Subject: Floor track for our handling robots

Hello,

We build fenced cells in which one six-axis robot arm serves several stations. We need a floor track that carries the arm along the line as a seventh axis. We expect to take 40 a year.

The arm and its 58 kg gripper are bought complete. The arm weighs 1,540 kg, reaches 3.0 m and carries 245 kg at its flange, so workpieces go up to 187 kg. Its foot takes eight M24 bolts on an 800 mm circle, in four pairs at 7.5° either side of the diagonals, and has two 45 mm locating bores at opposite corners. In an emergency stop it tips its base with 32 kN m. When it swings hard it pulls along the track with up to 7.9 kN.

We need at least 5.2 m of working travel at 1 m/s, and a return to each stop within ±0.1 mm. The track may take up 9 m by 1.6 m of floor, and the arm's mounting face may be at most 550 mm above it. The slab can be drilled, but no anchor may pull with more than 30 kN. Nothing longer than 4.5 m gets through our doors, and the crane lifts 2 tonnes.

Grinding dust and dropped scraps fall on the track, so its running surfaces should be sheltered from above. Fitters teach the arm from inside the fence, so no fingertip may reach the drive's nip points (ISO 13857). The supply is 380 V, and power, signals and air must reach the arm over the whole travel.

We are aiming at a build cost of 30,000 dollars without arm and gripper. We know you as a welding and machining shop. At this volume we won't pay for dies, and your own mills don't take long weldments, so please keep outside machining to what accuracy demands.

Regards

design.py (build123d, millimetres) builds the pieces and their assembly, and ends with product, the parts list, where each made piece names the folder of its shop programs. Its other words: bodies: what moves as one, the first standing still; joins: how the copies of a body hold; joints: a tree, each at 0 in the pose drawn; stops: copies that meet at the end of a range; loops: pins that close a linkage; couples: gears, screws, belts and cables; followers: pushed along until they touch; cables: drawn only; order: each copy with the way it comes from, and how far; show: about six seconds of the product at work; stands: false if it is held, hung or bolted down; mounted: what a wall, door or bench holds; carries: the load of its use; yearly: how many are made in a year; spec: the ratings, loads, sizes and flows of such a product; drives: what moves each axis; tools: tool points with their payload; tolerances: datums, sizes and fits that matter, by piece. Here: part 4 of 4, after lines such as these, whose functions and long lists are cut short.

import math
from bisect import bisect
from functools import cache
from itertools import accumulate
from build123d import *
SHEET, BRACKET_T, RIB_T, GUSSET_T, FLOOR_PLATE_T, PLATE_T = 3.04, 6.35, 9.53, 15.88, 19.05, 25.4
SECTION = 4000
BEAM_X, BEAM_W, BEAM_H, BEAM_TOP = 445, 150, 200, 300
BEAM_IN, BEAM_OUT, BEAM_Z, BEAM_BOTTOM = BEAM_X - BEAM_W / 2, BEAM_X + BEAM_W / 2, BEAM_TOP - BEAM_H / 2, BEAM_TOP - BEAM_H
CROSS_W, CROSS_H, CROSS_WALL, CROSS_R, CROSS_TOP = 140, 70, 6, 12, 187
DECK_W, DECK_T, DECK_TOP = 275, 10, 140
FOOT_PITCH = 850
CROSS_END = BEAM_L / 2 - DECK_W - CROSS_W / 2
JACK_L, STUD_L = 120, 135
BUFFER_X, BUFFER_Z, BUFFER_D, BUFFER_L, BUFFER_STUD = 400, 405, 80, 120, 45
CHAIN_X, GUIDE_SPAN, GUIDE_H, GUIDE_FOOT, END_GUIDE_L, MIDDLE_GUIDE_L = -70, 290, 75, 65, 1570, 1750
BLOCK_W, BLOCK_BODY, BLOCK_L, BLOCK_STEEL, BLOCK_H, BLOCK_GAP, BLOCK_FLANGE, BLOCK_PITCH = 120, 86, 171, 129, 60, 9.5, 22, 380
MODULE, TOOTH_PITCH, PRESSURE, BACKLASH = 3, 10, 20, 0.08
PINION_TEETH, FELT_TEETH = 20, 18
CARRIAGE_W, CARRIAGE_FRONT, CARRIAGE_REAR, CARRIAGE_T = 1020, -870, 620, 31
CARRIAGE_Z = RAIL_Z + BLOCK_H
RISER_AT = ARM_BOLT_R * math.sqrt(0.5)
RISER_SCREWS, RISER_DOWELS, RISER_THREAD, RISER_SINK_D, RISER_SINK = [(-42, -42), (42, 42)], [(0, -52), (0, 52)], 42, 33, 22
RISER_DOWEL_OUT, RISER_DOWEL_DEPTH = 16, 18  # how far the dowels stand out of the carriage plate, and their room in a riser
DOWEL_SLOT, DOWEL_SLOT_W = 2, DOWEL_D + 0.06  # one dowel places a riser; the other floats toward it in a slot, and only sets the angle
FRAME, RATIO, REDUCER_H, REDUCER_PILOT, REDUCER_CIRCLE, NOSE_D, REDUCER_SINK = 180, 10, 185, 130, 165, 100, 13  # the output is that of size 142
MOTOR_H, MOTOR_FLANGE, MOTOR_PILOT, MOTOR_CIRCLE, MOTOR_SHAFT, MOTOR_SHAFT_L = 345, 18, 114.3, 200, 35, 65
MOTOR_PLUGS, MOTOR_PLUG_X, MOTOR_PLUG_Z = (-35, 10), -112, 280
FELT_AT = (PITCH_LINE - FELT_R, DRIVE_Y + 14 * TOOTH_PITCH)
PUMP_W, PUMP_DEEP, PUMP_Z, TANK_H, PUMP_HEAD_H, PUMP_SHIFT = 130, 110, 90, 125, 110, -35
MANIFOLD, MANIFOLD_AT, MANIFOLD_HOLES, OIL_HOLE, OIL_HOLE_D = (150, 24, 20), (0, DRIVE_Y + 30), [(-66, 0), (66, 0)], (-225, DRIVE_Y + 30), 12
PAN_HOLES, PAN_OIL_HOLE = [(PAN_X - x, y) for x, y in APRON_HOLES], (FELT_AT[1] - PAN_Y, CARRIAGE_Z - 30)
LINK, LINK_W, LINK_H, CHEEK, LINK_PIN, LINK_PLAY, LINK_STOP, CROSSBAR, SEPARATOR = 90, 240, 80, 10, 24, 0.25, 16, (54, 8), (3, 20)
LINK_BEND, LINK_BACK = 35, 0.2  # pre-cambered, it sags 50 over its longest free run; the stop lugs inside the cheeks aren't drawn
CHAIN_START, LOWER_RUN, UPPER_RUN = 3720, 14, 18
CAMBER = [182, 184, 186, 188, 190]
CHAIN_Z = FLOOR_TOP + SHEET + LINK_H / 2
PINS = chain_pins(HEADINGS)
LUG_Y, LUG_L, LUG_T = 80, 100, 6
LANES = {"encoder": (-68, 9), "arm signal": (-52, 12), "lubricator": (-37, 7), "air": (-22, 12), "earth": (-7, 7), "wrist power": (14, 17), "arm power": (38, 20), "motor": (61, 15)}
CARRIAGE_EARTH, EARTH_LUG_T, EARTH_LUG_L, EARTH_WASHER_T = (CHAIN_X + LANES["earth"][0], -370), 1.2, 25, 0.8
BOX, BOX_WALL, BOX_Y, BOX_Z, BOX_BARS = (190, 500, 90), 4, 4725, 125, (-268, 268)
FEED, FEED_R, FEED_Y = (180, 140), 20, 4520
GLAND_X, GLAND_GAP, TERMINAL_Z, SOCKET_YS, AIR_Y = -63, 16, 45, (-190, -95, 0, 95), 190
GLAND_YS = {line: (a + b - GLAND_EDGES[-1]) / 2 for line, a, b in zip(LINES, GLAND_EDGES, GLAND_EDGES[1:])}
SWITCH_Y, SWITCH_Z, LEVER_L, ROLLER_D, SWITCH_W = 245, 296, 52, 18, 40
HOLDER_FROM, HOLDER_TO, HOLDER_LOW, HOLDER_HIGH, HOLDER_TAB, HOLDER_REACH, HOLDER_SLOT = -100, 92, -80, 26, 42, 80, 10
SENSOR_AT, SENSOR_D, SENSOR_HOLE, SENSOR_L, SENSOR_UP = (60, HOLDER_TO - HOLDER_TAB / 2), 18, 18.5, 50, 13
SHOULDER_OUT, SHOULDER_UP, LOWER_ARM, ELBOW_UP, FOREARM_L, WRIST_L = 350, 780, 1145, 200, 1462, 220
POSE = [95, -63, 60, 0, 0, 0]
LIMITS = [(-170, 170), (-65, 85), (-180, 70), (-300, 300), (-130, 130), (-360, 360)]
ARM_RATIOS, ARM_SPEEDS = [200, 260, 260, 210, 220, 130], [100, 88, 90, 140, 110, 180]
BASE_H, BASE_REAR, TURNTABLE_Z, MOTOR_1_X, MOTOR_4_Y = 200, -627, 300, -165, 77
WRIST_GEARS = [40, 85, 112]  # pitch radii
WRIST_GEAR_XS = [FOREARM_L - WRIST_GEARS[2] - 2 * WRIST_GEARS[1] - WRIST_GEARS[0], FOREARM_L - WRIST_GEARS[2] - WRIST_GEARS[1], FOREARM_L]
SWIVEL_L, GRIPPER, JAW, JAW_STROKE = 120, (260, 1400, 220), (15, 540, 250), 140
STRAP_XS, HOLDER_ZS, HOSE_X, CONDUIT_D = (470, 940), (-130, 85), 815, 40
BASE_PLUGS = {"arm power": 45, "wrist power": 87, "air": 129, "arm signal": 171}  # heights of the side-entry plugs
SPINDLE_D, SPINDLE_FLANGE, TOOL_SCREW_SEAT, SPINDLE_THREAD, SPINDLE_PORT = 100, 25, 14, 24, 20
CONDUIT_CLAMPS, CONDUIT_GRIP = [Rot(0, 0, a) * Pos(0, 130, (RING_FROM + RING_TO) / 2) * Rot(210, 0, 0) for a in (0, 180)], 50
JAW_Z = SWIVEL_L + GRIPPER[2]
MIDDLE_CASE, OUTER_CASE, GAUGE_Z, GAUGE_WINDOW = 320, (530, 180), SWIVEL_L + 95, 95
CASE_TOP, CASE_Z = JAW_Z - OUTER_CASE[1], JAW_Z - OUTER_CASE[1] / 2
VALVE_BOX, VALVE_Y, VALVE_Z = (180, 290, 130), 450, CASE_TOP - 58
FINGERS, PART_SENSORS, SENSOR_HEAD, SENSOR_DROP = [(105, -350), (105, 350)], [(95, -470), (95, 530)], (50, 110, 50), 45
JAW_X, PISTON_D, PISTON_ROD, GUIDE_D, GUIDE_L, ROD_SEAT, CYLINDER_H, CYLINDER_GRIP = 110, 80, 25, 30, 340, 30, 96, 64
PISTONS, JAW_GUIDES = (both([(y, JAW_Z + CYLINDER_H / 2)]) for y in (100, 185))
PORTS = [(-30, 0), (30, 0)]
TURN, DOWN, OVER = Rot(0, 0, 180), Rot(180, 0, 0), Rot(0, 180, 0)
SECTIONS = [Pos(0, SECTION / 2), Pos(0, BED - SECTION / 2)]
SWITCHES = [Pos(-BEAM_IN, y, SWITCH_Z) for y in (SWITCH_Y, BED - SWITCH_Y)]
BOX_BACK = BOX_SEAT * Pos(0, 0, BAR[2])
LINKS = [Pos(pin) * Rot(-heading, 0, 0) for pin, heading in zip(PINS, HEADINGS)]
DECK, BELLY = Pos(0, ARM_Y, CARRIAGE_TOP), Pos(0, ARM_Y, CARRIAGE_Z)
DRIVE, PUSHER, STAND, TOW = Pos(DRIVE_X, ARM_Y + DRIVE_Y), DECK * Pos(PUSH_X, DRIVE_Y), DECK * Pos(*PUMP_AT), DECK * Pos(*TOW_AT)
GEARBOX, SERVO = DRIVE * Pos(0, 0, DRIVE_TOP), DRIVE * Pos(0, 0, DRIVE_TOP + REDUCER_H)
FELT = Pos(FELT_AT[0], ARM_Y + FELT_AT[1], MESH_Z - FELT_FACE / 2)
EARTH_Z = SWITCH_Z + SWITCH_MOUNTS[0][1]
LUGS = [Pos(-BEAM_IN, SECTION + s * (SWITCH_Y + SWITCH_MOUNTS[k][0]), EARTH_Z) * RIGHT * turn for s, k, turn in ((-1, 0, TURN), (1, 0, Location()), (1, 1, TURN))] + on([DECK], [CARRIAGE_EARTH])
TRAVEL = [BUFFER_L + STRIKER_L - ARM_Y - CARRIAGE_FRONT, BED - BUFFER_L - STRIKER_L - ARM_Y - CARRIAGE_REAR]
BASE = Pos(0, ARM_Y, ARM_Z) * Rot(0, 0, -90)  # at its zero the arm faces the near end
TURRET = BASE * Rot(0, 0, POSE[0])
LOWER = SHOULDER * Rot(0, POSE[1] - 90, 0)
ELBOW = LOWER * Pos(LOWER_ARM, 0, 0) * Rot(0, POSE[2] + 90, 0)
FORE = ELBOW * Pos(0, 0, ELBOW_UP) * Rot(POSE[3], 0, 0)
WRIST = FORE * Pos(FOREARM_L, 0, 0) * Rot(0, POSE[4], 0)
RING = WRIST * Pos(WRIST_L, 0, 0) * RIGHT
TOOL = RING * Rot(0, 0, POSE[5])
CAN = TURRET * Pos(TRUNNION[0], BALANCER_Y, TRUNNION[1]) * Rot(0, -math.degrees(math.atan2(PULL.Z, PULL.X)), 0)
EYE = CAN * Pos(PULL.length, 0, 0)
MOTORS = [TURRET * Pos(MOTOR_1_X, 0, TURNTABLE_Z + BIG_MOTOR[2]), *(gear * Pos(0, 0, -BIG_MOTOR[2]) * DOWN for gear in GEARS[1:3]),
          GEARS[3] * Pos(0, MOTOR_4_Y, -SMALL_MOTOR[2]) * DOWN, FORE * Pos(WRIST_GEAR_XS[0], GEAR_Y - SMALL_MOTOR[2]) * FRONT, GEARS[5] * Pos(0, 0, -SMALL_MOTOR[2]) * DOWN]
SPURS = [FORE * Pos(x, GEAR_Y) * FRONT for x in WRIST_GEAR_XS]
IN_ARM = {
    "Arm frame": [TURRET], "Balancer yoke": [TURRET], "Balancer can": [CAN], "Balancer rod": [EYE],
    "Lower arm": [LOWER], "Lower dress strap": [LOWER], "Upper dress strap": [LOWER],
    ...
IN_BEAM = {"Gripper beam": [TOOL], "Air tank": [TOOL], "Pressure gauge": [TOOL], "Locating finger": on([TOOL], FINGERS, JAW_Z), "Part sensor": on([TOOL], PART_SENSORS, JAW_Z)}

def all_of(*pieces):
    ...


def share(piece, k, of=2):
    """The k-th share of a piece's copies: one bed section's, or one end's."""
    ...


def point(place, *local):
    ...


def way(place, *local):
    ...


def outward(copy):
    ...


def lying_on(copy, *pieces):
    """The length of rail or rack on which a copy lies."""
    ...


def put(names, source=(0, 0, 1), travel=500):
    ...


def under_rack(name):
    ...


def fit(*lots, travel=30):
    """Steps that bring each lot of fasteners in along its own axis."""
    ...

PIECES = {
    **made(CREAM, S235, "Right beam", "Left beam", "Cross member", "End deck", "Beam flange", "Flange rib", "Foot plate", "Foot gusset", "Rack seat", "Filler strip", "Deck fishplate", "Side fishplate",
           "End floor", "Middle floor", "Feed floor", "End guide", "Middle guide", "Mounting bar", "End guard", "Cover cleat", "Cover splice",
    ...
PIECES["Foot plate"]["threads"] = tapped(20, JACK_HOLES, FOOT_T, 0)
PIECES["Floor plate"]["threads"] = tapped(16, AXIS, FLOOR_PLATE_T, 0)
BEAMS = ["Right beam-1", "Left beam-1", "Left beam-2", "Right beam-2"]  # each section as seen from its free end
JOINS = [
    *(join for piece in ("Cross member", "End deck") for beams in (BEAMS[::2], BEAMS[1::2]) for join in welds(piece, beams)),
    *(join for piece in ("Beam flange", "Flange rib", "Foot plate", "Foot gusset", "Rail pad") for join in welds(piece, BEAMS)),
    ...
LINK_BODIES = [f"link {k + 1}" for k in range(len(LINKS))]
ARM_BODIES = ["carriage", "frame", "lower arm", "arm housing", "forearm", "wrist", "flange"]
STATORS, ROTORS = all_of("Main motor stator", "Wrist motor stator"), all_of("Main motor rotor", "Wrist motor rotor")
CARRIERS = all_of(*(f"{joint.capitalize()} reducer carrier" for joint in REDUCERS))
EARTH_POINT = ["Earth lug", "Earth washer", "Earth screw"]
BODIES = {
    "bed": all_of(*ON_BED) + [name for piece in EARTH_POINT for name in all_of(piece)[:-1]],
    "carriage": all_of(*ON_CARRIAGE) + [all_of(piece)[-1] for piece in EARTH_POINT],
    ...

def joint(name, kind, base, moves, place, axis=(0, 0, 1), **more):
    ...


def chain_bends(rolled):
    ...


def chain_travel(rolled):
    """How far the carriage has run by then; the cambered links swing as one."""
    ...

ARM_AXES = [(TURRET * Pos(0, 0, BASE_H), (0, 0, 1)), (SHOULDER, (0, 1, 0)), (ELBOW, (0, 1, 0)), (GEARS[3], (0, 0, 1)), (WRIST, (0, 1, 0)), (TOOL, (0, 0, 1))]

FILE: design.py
JOINTS = [
    joint("track", "slide", "bed", "carriage", BELLY, (0, 1, 0), range=TRAVEL),  # buffer to buffer; software stops 240 short of each, the switch trips at 200
    *(joint(f"axis {k + 1}", "hinge", *ARM_BODIES[k:k + 2], *ARM_AXES[k], range=[end - POSE[k] for end in LIMITS[k]]) for k in range(6)),
    joint("jaw", "slide", "flange", "jaw", TOOL * Pos(0, *PISTONS[0]), (-1, 0, 0), range=[0, JAW_STROKE]),
    joint("pinion", "hinge", "carriage", "pinion", GEARBOX),
    joint("track rotor", "hinge", "carriage", "track rotor", SERVO),
    joint("felt pinion", "hinge", "carriage", "felt pinion", FELT),
    *(joint(name, "hinge", "bed", name, switch * Pos(SWITCH_W, 0), (s, 0, 0), range=[0, 70]) for name, switch, s in zip(("near lever", "far lever"), SWITCHES, (1, -1))),
    joint("balancer", "hinge", "frame", "balancer", CAN, (0, 1, 0)),
    joint("balancer rod", "slide", "balancer", "balancer rod", CAN, (1, 0, 0)),
    *(joint(f"rotor {k + 1}", "hinge", ARM_BODIES[link], f"rotor {k + 1}", MOTORS[k]) for k, link in enumerate((1, 1, 3, 3, 4, 5))),
    joint("wrist idler", "hinge", "forearm", "wrist idler", SPURS[1]),
    joint("wrist wheel", "hinge", "forearm", "wrist wheel", SPURS[2]),
    *(joint(f"chain {k + 1}", "hinge", (["bed"] + LINK_BODIES)[k], LINK_BODIES[k], LINKS[k], (-1, 0, 0), range=[-LINK_BACK - bend if k else 0, LINK_BEND - bend], limp=True)
      for k, bend in enumerate(chain_bends(0))),  # the first link lies on the guides
]
# Each pinion runs on all seven racks in turn; only the one on which it stands is named
COUPLES = [
    {"follows": "pinion", "drive": "track", "ratio": -360 / (PINION_TEETH * TOOTH_PITCH), "between": ["Pinion-1", lying_on("Pinion-1", "Rack")]},
    {"follows": "felt pinion", "drive": "track", "ratio": -360 / (FELT_TEETH * TOOTH_PITCH), "between": ["Felt pinion-1", lying_on("Felt pinion-1", "Rack")]},
    {"follows": "track rotor", "drive": "pinion", "ratio": RATIO, "between": ["Reducer input-1", "Reducer output-1"], "unit": True},
    *({"follows": f"rotor {k + 1}", "drive": f"axis {k + 1}", "ratio": ARM_RATIOS[k], "between": [ROTORS[k], CARRIERS[k]], "unit": True} for k in (0, 1, 2, 3, 5)),
    {"follows": "wrist wheel", "drive": "axis 5", "ratio": ARM_RATIOS[4] * WRIST_GEARS[0] / WRIST_GEARS[2], "between": ["Wrist wheel-1", CARRIERS[4]], "unit": True},
    {"follows": "wrist idler", "drive": "wrist wheel", "ratio": -WRIST_GEARS[2] / WRIST_GEARS[1], "between": ["Wrist idler-1", "Wrist wheel-1"], "unit": True},
    {"follows": "rotor 5", "drive": "wrist idler", "ratio": -WRIST_GEARS[1] / WRIST_GEARS[0], "between": ["Wrist pinion-1", "Wrist idler-1"], "unit": True},
]
# Track: 9.5 N m x 10 x 0.9 on a 31.8 mm radius at full speed, which speeds 2.3 t and the rotor up at 0.8 m/s2 and stops them in 190 mm at its peak.
# Up to 0.67 m/s it gives 4 kN, 12 kN peak, against the 7.9 kN with which the swinging arm pulls at worst; above that the controller slows axis 1.
# Jaw: 6 bar on the rod side of two pistons.
# The balancer's springs, taken at 8 kN m at full reach, carry the rest on axis 2; they aren't drawn or listed
ARM_TORQUES = [round(0.85 * torque * ratio) for torque, ratio in zip((36, 36, 36, 11, 11, 11), ARM_RATIOS)]
DRIVES = [
    {"joint": "track", "by": ["Servo stator-1", "Servo rotor-1"], "rated": 2680, "peak": 8000, "speed": 1000, "brake": True},
    *({"joint": f"axis {k + 1}", "by": [STATORS[k], ROTORS[k]], "rated": torque, "peak": 2.5 * torque, "speed": ARM_SPEEDS[k], "brake": True} for k, torque in enumerate(ARM_TORQUES)),
    {"joint": "jaw", "by": ["Gripper cylinder-1", "Jaw piston-1"], "rated": 4900, "peak": 5400, "speed": 300},
]


def via(name, place, *rows):
    """Points of a cable on one body: x, y, z and its direction there."""
    return [[name, point(place, *row[:3]), way(place, *row[3:])] for row in rows]


def cable(d, finish, *stretches):
    return {"d": d, "finish": finish, "through": [spot for stretch in stretches for spot in stretch]}


def at_box(line, heading):
    """Under the left beam and through a gland to the terminals; with a heading of -1, the way back."""
    return via("bed", BOX_BACK, *((GLAND_X, GLAND_YS[line], z, 0, 0, heading) for z in (-120, -40, TERMINAL_Z)[::heading]))


def chain_cable(lane, finish, *stretches):
    x, d = LANES[lane]
    return cable(d, finish, at_box(lane, -1),
                 via("bed", Pos(CHAIN_X + x, 0), (-130, GLAND_YS[lane] + BOX_Y - 10, BOX_Z + GLAND_X + 5, 1, -0.2, 0.1), (0, FEED_Y, CROSS_TOP, 0, -1, 0.7),
                     *((0, y, CHAIN_Z, 0, -1, 0) for y in (FEED_Y - 160, CHAIN_START + LUG_L, CHAIN_START + LINK / 2))),
                 *(via(name, link, (x, -LINK / 2, 0, 0, -1, 0)) for name, link in zip(LINK_BODIES, LINKS)),
                 via("carriage", Pos(PINS[-1]), (x, LINK / 2, 0, 0, 1, 0), (x, LUG_L + 5, 0, 0, 1, 0)), *stretches)


def to_arm(lane, finish):
    """From the chain, under the arm's base between the risers, to a plug at its rear."""
    y, z = CHAIN_X + LANES[lane][0], BASE_PLUGS[lane]
    return chain_cable(lane, finish, via("carriage", BASE, (340, y, -45, -1, 0, -0.3), (0, y, -65, -1, 0, 0), (-280, y, -65, -1, 0, 0), (-535 - 1.2 * y, -255, -40, -0.7, -1, 0.2),
                                         (BASE_REAR + 15 + z / 2, -335, z - 50, -1, 0, z / 90), (BASE_REAR - 28, -255, z, 0, 1, 0), (BASE_REAR - 28, -60, z, 0, 1, 0)))


def to_box(line, x, heading):
    """A sensor's lead: over the cross members at the sections' ends, under the others along the left beam, and down to the connector box."""
    over, under = CROSS_TOP + 12, CROSS_TOP - CROSS_H - 8
    run = [(-CROSS_END + CROSS_W / 2, over), (300 - CROSS_END, under), (-FOOT_PITCH, under), (0, under), (FOOT_PITCH + CROSS_W / 2, under)]
    run += [(CROSS_END - 300, over), (SECTION / 2, over), (SECTION - CROSS_END + CROSS_W / 2, over)] * (heading > 0)
    return via("bed", SECTIONS[heading < 0], *((x, heading * s, z, 0, heading, 0) for s, z in run)) + down_the_beam(line, x) * (heading > 0) + at_box(line, 1)


def down_the_beam(line, x):
    return via("bed", Location(), (x, BOX_Y + GLAND_YS[line], BOX_Z, 0, 0, -1))


def up_to_plug(k):
    return [(MOTOR_PLUG_X, MOTOR_PLUGS[k], z, 0, 0, 1) for z in (MOTOR_PLUG_Z - 40, MOTOR_PLUG_Z)]


def oil_line(x, *end, z=-12):
    return cable(4, "clear", via("carriage", BELLY, (x, MANIFOLD_AT[1] + MANIFOLD[1] / 2, -MANIFOLD[2] / 2, 0, 1, 0), (x, end[1] - 60, z, 0, 1, 0), (x + math.copysign(60, end[0]), end[1], z, end[0], 0, 0), (*end, z, end[0], 0, 0)))


def sensor_lead(x, y):
    """Out of the gripper's middle case, draped along an outer one, and round into a part sensor."""
    s, front = math.copysign(1, y), GRIPPER[0] / 2 + 12
    return cable(12, RUBBER, via("flange", TOOL, (70, s * MIDDLE_CASE / 2, CASE_TOP - 28, 0, s, 0), (front + 12, s * 250, CASE_TOP + 25, 0.1, 0.3 * s, 1), (front, s * 350, JAW_Z - 20, 0, s, 0.1),
                                 (front, y + s * 85, JAW_Z - 24, 0, s, 0), (front - 15, y + s * 135, JAW_Z + 26, -0.4, 0, 1), (x, y + s * SENSOR_HEAD[1] / 2, JAW_Z + SENSOR_DROP + SENSOR_HEAD[2] / 2, 0, -s, 0)))


RUBBER, ORANGE, EARTH = "black rubber", "#d9722e rubber", "#9ab53c rubber"
OUT_OF_LUG, INTO_LUG = ((0, -EARTH_LUG_L, 4.6, 0, s, 0) for s in (-1, 1))
SWITCH_GLAND, SENSOR_PLUG = (BRACKET_T + SWITCH_W / 2, -121, 0, 0, -1, 0), (*SENSOR_AT, HOLDER_HIGH + SENSOR_UP - SENSOR_L - 12, 0, 0, -1)
SERVICE_COIL = [(-10 + 65 * math.sin(a), 195 - 65 * math.cos(a), DECK_TOP + 4 + a, math.cos(a), math.sin(a), 0) for a in (k * math.pi / 2 for k in range(10))]
UP_THE_BASE = [via("carriage", BASE, (BASE_REAR + 12, y, 108, 1, 0, 0), (-130, y, 90, 1, 0, 0), (x, y, 200, 0, 0, 1)) + via("frame", TURRET, (x, y, 400, 0, 0, 1)) for x, y in ((-25, 5), (10, 32), (10, -28))]

# Supplies come from the cabinet, behind its isolator and breakers (track 16 A, arm 32 A, 24 V 10 A), to the connector box's four keyed sockets.
#   protective earth -> a core in each power cable; from the box's earth bar 10 mm2 to both bed sections and, as "earth", to the carriage, on bare metal
#   380 V servo amplifier, 8 A, 24 A peak, with overload trip, and 24 V 1 A brake output -> "motor", 4 x 2.5 + 2 x 1 mm2 -> track servo and brake
#   5 V encoder input of that amplifier -> "encoder" -> multi-turn encoder
#   three 400 V amplifiers, 14 A, 35 A peak, with overload trips -> "arm power", 10 x 2.5 mm2, good for 15 A -> arm harness -> motors 1 to 3
#   three 400 V amplifiers, 7 A, 18 A peak, and 24 V 6 A brake output -> "wrist power", 12 x 1.5 mm2, good for 9 A -> arm harness -> motors 4 to 6, six brakes
#   resolver inputs, gripper valves and part sensors, 24 V 2 A -> "arm signal";  air, 6 bar -> "air";  both -> arm harness -> hose -> swivel -> valves -> cylinder
#   24 V 1 A output and level input -> "lubricator" -> pump;  24 V input -> "sensor" -> reference sensor
#   the track amplifier's two limit inputs -> "near switch", "far switch" -> each limit switch's first contact: a stop at peak torque, and no more travel that way
#   two-channel 24 V stop circuit -> the cell's stop buttons and the switches' second contacts; it drops all brakes and, 0.5 s later, removes torque
#   a key switch in the cabinet, held with the enabling button, bridges the second contacts to drive off at 0.1 m/s; a button beside it lifts the track's brake
# Leads and oil lines are tied down every 400 mm; the ties aren't drawn
CABLES = [
    chain_cable("motor", ORANGE, via("carriage", SERVO, (-235, 245, -45, 1, 0, 0.2), (-150, 130, 10, 0.2, -1, 0.5), *up_to_plug(0))),
    chain_cable("encoder", ORANGE, via("carriage", SERVO, (-370, 235, 5, 1, 0, 0.4), (-220, 170, 70, 1, -0.9, 0.5), *up_to_plug(1))),
    *(to_arm(lane, RUBBER if lane == "air" else "#77787c rubber") for lane in BASE_PLUGS),
    chain_cable("lubricator", RUBBER, via("carriage", STAND, (170, 275, 165, -1, 0, 0.2), (105, 170, 200, 0, -1, 0.2), (105, -20, 230, 0, -1, 0.4), (PUMP_SHIFT + PUMP_W / 2, -75, 280, -1, 0, 0))),
    cable(6, RUBBER, via("bed", SWITCHES[0], SWITCH_GLAND, (24, -160, -45, 0, 0, -1), (16, -100, -92, 0, 1, 0)), to_box("near switch", -352, 1)),
    cable(5, RUBBER, via("bed", SWITCHES[0], SENSOR_PLUG, (*SENSOR_AT, -35, 0, 0, -1), (110, -20, -110, 1, -1, -0.6)), via("bed", Location(), *SERVICE_COIL, (-40, 255, 185, -1, 0.1, 0.3), (-270, 272, 199, -1, 0.2, 0)), to_box("sensor", -342, 1)),
    cable(6, RUBBER, via("bed", SWITCHES[1], SWITCH_GLAND), to_box("far switch", -352, -1)),
    cable(7, EARTH, via("bed", LUGS[0], OUT_OF_LUG), via("bed", Pos(45 - BEAM_IN, SECTION, EARTH_Z), (0, -110, 0, 0, 1, 0), (0, 110, 0, 0, 1, 0)), via("bed", LUGS[1], INTO_LUG)),
    cable(7, EARTH, via("bed", LUGS[2], OUT_OF_LUG, (0, -150, 8, 0, -1, 0)), down_the_beam("bed earth", 8 - BEAM_IN), at_box("bed earth", 1)),
    chain_cable("earth", EARTH, via("carriage", LUGS[3], (0, -85, 60, 0, 0.5, -1), INTO_LUG)),
    cable(6, "clear", via("carriage", STAND, (PUMP_SHIFT + PUMP_W / 2, -30, 240, 1, 0, 0), (95, -15, 170, 0, 0.3, -1)),
          via("carriage", BELLY, (*OIL_HOLE, CARRIAGE_T + 15, 0, 0, -1), (*OIL_HOLE, -3, 0, 0, -1), (OIL_HOLE[0] + 40, OIL_HOLE[1], -40, 1, 0, 0), (-MANIFOLD[0] / 2, MANIFOLD_AT[1], -MANIFOLD[2] / 2, 1, 0, 0))),
    *(oil_line(s * x, s * (BEAM_X - BLOCK_BODY / 2 + 1), y) for s in (-1, 1) for x, y in ((38, 75 - BLOCK_PITCH), (23, 75), (8, BLOCK_PITCH - 75))),
    oil_line(53, FELT_AT[0] - 13, FELT_AT[1], z=PAN_OIL_HOLE[1] - CARRIAGE_Z),
    cable(14, RUBBER, UP_THE_BASE[0], via("frame", TURRET, (5, 5, 520, 0, 0, 1), (MOTOR_1_X + 90, 5, 600, -1, 0, 0))),
    cable(14, RUBBER, UP_THE_BASE[1], via("frame", TURRET, (10, 40, 620, 0, 0.2, 1), (110, 290, 780, 1, 0.5, 0), (SHOULDER_OUT - 90, 305, SHOULDER_UP, 1, 0, 0))),
    cable(26, RUBBER, UP_THE_BASE[2], via("frame", TURRET, (95, -28, 485, 1, 0, 0), (163, -28, 485, 1, 0, 0), (250, -115, 485, 0, -1, 0), (250, -200, 485, 0, -1, 0), (350, -350, 560, 0.3, -0.2, 1), (358, -348, 650, 0, 0.15, 1)),
          via("lower arm", LOWER, (20, -295, -25, 1, 0.4, -0.6), (170, -256, -62, 1, 0, 0), (620, -255, -70, 1, 0, 0), (960, -262, -50, 1, 0, 0), (1040, -262, -50, 1, 0, 0), (1165, -350, -85, 0.5, -0.7, -0.8)),
          via("arm housing", ELBOW, (40, -340, 270, 1, 0.5, 1), (232, -160, 345, 0, 1, 0))),
    cable(12, RUBBER, via("arm housing", ELBOW, (232, 5, 348, 0, 1, 0), (120, 225, 270, -0.6, 0.2, -1), (0, 228, 90, 0, 0, -1))),
    cable(9, RUBBER, via("arm housing", ELBOW, (215, -50, 280, 0, 0, -1), (150, -45, 235, -1, 0, 0), (90, MOTOR_4_Y - 50, 225, 0, 1, 0))),
    cable(9, RUBBER, via("arm housing", ELBOW, (170, 8, 280, 0, 0, -1), (245, 8, ELBOW_UP, 1, 0, 0)), via("forearm", FORE, (420, 8, 0, 1, 0, 0), (WRIST_GEAR_XS[0] - 50, -25, 10, 1, 0, 0))),
    cable(9, RUBBER, via("arm housing", ELBOW, (170, -8, 280, 0, 0, -1), (245, -8, ELBOW_UP, 1, 0, 0)),
          via("forearm", FORE, (420, -8, 0, 1, 0, 0), (980, -45, 0, 1, -0.1, 0), (1060, -85, 0, 1, -1, 0), (1185, -145, 0, 1, 0, 0), (FOREARM_L - 55, -150, 0, 1, 0, 0)), via("wrist", WRIST, (-5, -100, 0, 0, 1, 0), (-5, -55, 0, 0, 1, 0))),
    cable(16, RUBBER, via("arm housing", ELBOW, (125, -8, 280, 0, 0, -1), (215, 0, ELBOW_UP - 12, 1, 0, 0)),
          via("forearm", FORE, (420, 0, -12, 1, 0, 0), (HOSE_X - 80, 0, -20, 1, 0, 0), (HOSE_X, 80, 0, 0, 1, 0))),
    # Outside, the hose lies in a corrugated conduit. Its loop comes in along axis 5, so that bending the wrist only twists it.
    cable(CONDUIT_D, RUBBER, via("forearm", FORE, (HOSE_X, 80, 0, 0, 1, 0), (HOSE_X + 10, 220, 0, 0.2, 1, 0), (1160, 540, 0, 1, 0, 0), (FOREARM_L - 10, 370, 0, 0.5, -1, 0)),
          via("wrist", RING * CONDUIT_CLAMPS[0], (0, 0, CONDUIT_GRIP / 2, 0, 0, -1))),
    cable(16, RUBBER, via("flange", TOOL, (0, 0, SWIVEL_L - SPINDLE_PORT, 0, 0, 1), (0, 0, SWIVEL_L + 30, 0, 0, 1), (0, 90, CASE_Z - 20, 0, 1, 0), (0, 280, CASE_Z - 20, 0, 1, 0), (0, VALVE_Y - 50, VALVE_Z, 0, 0, -1))),
    *(cable(8, "blue plastic", via("flange", TOOL, (x, VALVE_Y, VALVE_Z, 0, 0, 1), (x, 280, CASE_Z, 0, -1, 0), (x, 90, CASE_Z, 0, -1, 0), (x, y, JAW_Z - 25, 0, 0, 1), (x, y, JAW_Z, 0, 0, 1))) for x, y in PORTS),
    *(sensor_lead(*place) for place in PART_SENSORS),
]


def section_steps(k):
    right, left = BEAMS[2 * k:2 * k + 2]
    flanges, ribs, gussets = (share(piece, k) for piece in ("Beam flange", "Flange rib", "Foot gusset"))
    return {"group": f"section {k + 1}", "steps": [
        {"put": [left]}, put(share("Cross member", k), (1, 0, 0)), put([right], (1, 0, 0)), put(share("End deck", k)),
        put(flanges[::3], (0, -1, 0)), put(flanges[1:3], (0, 1, 0)), put(ribs), put(share("Foot plate", k), (0, 0, -1)), put(gussets),
        put(share("Rail pad", k)), put(share("Rack seat", k)), put(share("Rail shoulder", k) + share("Rack shoulder", k)), put(share("Filler strip", k)),
        put(share("Side seat", k) + share("Deck seat", k) + all_of("Mounting bar")[1:] * k),
        *fit(share("Levelling nut", k), share("Levelling bolt", k), travel=JACK_L)]}


ORDER = [
    {"put": all_of("Floor plate")}, *fit("Anchor stud", "Anchor washer", "Anchor nut", "Foot stud", travel=STUD_L),
    section_steps(0), put(["@section 1"]), section_steps(1), put(["@section 2"]),
    *fit("Joint dowel", "Joint washer", "Joint bolt", "Joint nut", "Foot washer", "Foot nut", travel=85), *fit("Deck fishplate", "Side fishplate", "Fishplate screw"),
    *(put([rail]) for rail in all_of("Long rail", "Short rail")), *fit("Rail screw", "Rail cap", travel=60),
    *(put([rack]) for rack in all_of("Rack")), *fit("Rack screw", "Rack dowel", travel=60),
    {"group": "end tray", "steps": [{"put": ["End floor-1"]}, put(all_of("End guide"))]}, under_rack("@end tray"),
    {"group": "chain tray", "steps": [{"put": ["Middle floor-1"]}, put(all_of("Middle guide") + ["Mounting bar-1"])]}, under_rack("@chain tray"),
    under_rack("Feed floor-1"), under_rack("End floor-2"), *fit("Floor screw", "Edge trim"),
    put(["Chain fixed end-1"]), put(["Connector box-1"], (-1, 0, 0)), *fit("Bar screw"),
    put(all_of("Switch bracket"), (1, 0, 0), 100), *fit("Bracket washer", "Bracket screw"),
    *(put([f"Limit switch-{k}", f"Switch lever-{k}"], (1, 0, 0), 100) for k in (1, 2)), *fit("Switch screw", "Reference sensor", "Sensor nut", travel=50),
    {"group": "carriage", "steps": [
        {"put": ["Carriage plate-1"]}, *fit("Riser dowel", "Arm riser", "Slotted riser", "Riser screw", "Locating sleeve", "Striker", "Striker screw", "Switch cam", "Cam screw", "Oil manifold", "Manifold screw", "Guard apron", share("Guard screw", 1), travel=130),
        put(["Felt axle-1", "Felt pinion-1"], (0, 0, -1))]},
    *(put([block], (0, 1, 0), SECTION) for block in all_of("Guide block")), put(["@carriage"]), *fit("Block screw", travel=60),
    {"group": "drive", "steps": [
        {"put": all_of("Reducer housing", "Reducer output", "Reducer input")}, put(["Drive plate-1"], (0, 0, -1)), *fit("Reducer screw", travel=50),
        put(["Pinion-1"], (0, 0, -1)), *fit("Pinion retainer", "Pinion screw"),
        put(["Servo stator-1", "Servo rotor-1"]), *fit("Servo screw", travel=MOTOR_H + 40), *fit("Hub screw", "Access plug", travel=FRAME)]},
    {"put": ["@drive"], "path": [[-8, 0, 0], [0, 0, 500]]},
    *fit("Drive washer", "Drive screw", "Push block", "Push block screw", "Push nut", "Push bolt", travel=65),
    {"group": "guard", "steps": [{"put": ["Pinion guard-1"]}, put(all_of("Guard cheek")), *fit("Grommet")]},
    {"put": ["@guard"], "path": [[-80, 0, 0], [0, 0, -35], [-85, 0, 0], [0, -340, 0], [0, 0, 400]]}, {"put": share("Guard screw", 0), "path": [[0, 0, -30], [0, -600, 0], [0, 0, 400]]},
    *fit(*EARTH_POINT),
    put(["Pump stand-1", "Towing bracket-1"]), *fit("Stand screw"), put(["Pump head-1", "Pump tank-1"], (0, -1, 0)), *fit("Pump screw"),
    *({"put": [link], "in_place": "opened"} for link in all_of("Chain link", "Chain moving end")), *fit("Towing screw", "Towing nut"),  # the chain comes snapped together and is laid in whole
    *fit("End plate", "End washer", "End screw", "Buffer", "Buffer washer", "Buffer nut", travel=60), put(all_of("Cover cleat")), *fit("Cleat screw"),
    put(["End guard-1"], (0, 1, 0)), *fit("Guard bolt"),
    *(put([cover], (outward(cover), 0, 0), 300) for cover in all_of("Long cover right", "Long cover left", "Short cover right", "Short cover left")), *fit("Cover side screw"),
    *({"put": [splice], "path": [[-88 * outward(splice), 0, 0], [0, 0, 50], [200 * outward(splice), 0, 0]]} for splice in all_of("Cover splice")), *fit("Cover top screw"),
    put(all_of("Arm base", "Turntable reducer carrier", *IN_ARM)),
    *({"put": [name for name in all_of(piece) if outward(name) == s], "path": [[0, 0, 95], [1400 * s, 0, 0]]} for piece in ("Arm washer", "Arm bolt") for s in (-1, 1)),
    *fit("Tool dowel"), put(all_of("Swivel spindle", "Swivel ring"), way(TOOL)), *fit("Tool screw", "Spindle dowel", travel=SWIVEL_L),
    put(all_of(*IN_BEAM), way(TOOL)), *fit("Spindle screw", travel=300),
    put(all_of("Gripper cylinder", "Gripper jaw", "Jaw piston", "Jaw guide"), way(TOOL)), *fit("Yoke screw"), *fit("Cylinder screw", travel=300),
]


def arm_at(*angles):
    return {f"axis {k + 1}": angle - POSE[k] for k, angle in enumerate(angles)}


def ride(start, end, count=4 * UPPER_RUN):
    steps = []
    for k in range(1, count + 1):
        rolled = UPPER_RUN * k / count
        bends = list(zip(chain_bends(rolled), chain_bends(0)))[:-len(CAMBER)]
        move = {"track": chain_travel(rolled), **arm_at(*(a + (b - a) * k / count for a, b in zip(start, end))),
                **{f"chain {n + 1}": now - was for n, (now, was) in enumerate(bends)}}
        steps.append({"move": move, "seconds": max(0.05, 0.16 / math.sqrt(min(k, count + 1 - k))), "steady": True})
    return steps


PICK, CARRY, ARRIVE, SET_DOWN = (90, 25, 15, 0, 50, 0), (90, 0, 10, 0, 80, 0), (-70, 0, 10, 0, 80, 90), (-70, 28, 12, 35, 55, 70)
SHOW = [
    {"move": {**arm_at(*PICK), "jaw": JAW_STROKE}, "seconds": 1.6}, {"move": {"jaw": 30}, "seconds": 0.6}, {"move": arm_at(*CARRY), "seconds": 0.6},
    *ride(CARRY, ARRIVE),
    {"move": arm_at(*SET_DOWN), "seconds": 0.7}, {"move": {"jaw": JAW_STROKE}, "seconds": 0.6},
]

ARM_WEIGHT, ARM_MOMENT = 20000, 32e6  # N, and N mm in an emergency stop at full side reach
TIPPING = ARM_MOMENT / (4 * RISER_AT)  # on each riser

DOWEL_HOLE, SLOT_MIDDLE = (DOWN * Pos(x, y, -RISER_DOWEL_DEPTH / 2) for x, y in RISER_DOWELS)
SLOT_FLANKS = [point(SLOT_MIDDLE, s * DOWEL_SLOT_W / 2, 0, 0) for s in (-1, 1)]
RISER_TOLERANCES = {"datums": [[0, 0, 0], point(DOWEL_HOLE), SLOT_FLANKS[0]],
                    "features": [{"at": point(DOWEL_HOLE), "size": "H7"}, *({"at": flank, "place": 0.02} for flank in SLOT_FLANKS)]}

product = {
    "name": "Robot floor track, seventh axis",
    "yearly": 40,
    "pieces": PIECES,
    "bodies": BODIES,
    "joins": JOINS,
    "joints": JOINTS,
    "stops": [{"joint": "track", "at": TRAVEL[0], "between": ["Striker-1", "Buffer-1"]}, {"joint": "track", "at": TRAVEL[1], "between": ["Striker-3", "Buffer-3"]},
              *({"joint": "jaw", "at": end, "between": ["Jaw piston-1", "Gripper cylinder-1"]} for end in (0, JAW_STROKE))],
    "loops": [{"between": ["balancer rod", "lower arm"], "at": point(EYE), "axis": way(EYE, 0, 1, 0)},
              {"between": [LINK_BODIES[-1], "carriage"], "at": list(PINS[-1]), "axis": [1, 0, 0]}],
    "couples": COUPLES,
    "followers": [{"joint": name, "between": [f"Switch lever-{k}", f"Switch cam-{k}"], "toward": -1} for k, name in ((1, "near lever"), (2, "far lever"))],
    "drives": DRIVES,
    "tools": [{"on": "Gripper cylinder-1", "at": point(TOOL, 0, 0, JAW_Z + (CYLINDER_H + JAW[2]) / 2), "payload_kg": 187}],  # 245 kg less the gripper
    "cables": CABLES,
    "order": ORDER,
    "show": SHOW,
    "stands": False,
    "mounted": all_of("Anchor stud", "Floor plate"),
    "carries": [{"on": all_of("Arm riser", "Slotted riser"), "newtons": ARM_WEIGHT}],
    "tolerances": {"Arm riser": RISER_TOLERANCES, "Slotted riser": RISER_TOLERANCES},
    "spec": {
        "grams": 4_100_000,
        "volts": 380, "watts": 3000,  # the track's motor; the arm has its own amplifiers
        "loads": [{"on": "End plate-1", "newtons": 30000, "way": [0, -1, 0], "at": [BUFFER_X, 0, BUFFER_Z]}, {"joint": "pinion", "newton_metres": 390},
                  {"on": "Arm riser-1", "newtons": round(TIPPING + ARM_WEIGHT / 4), "way": [0, 0, -1]}, {"on": "Arm riser-2", "newtons": round(TIPPING - ARM_WEIGHT / 4), "way": [0, 0, 1]}],
    },
}
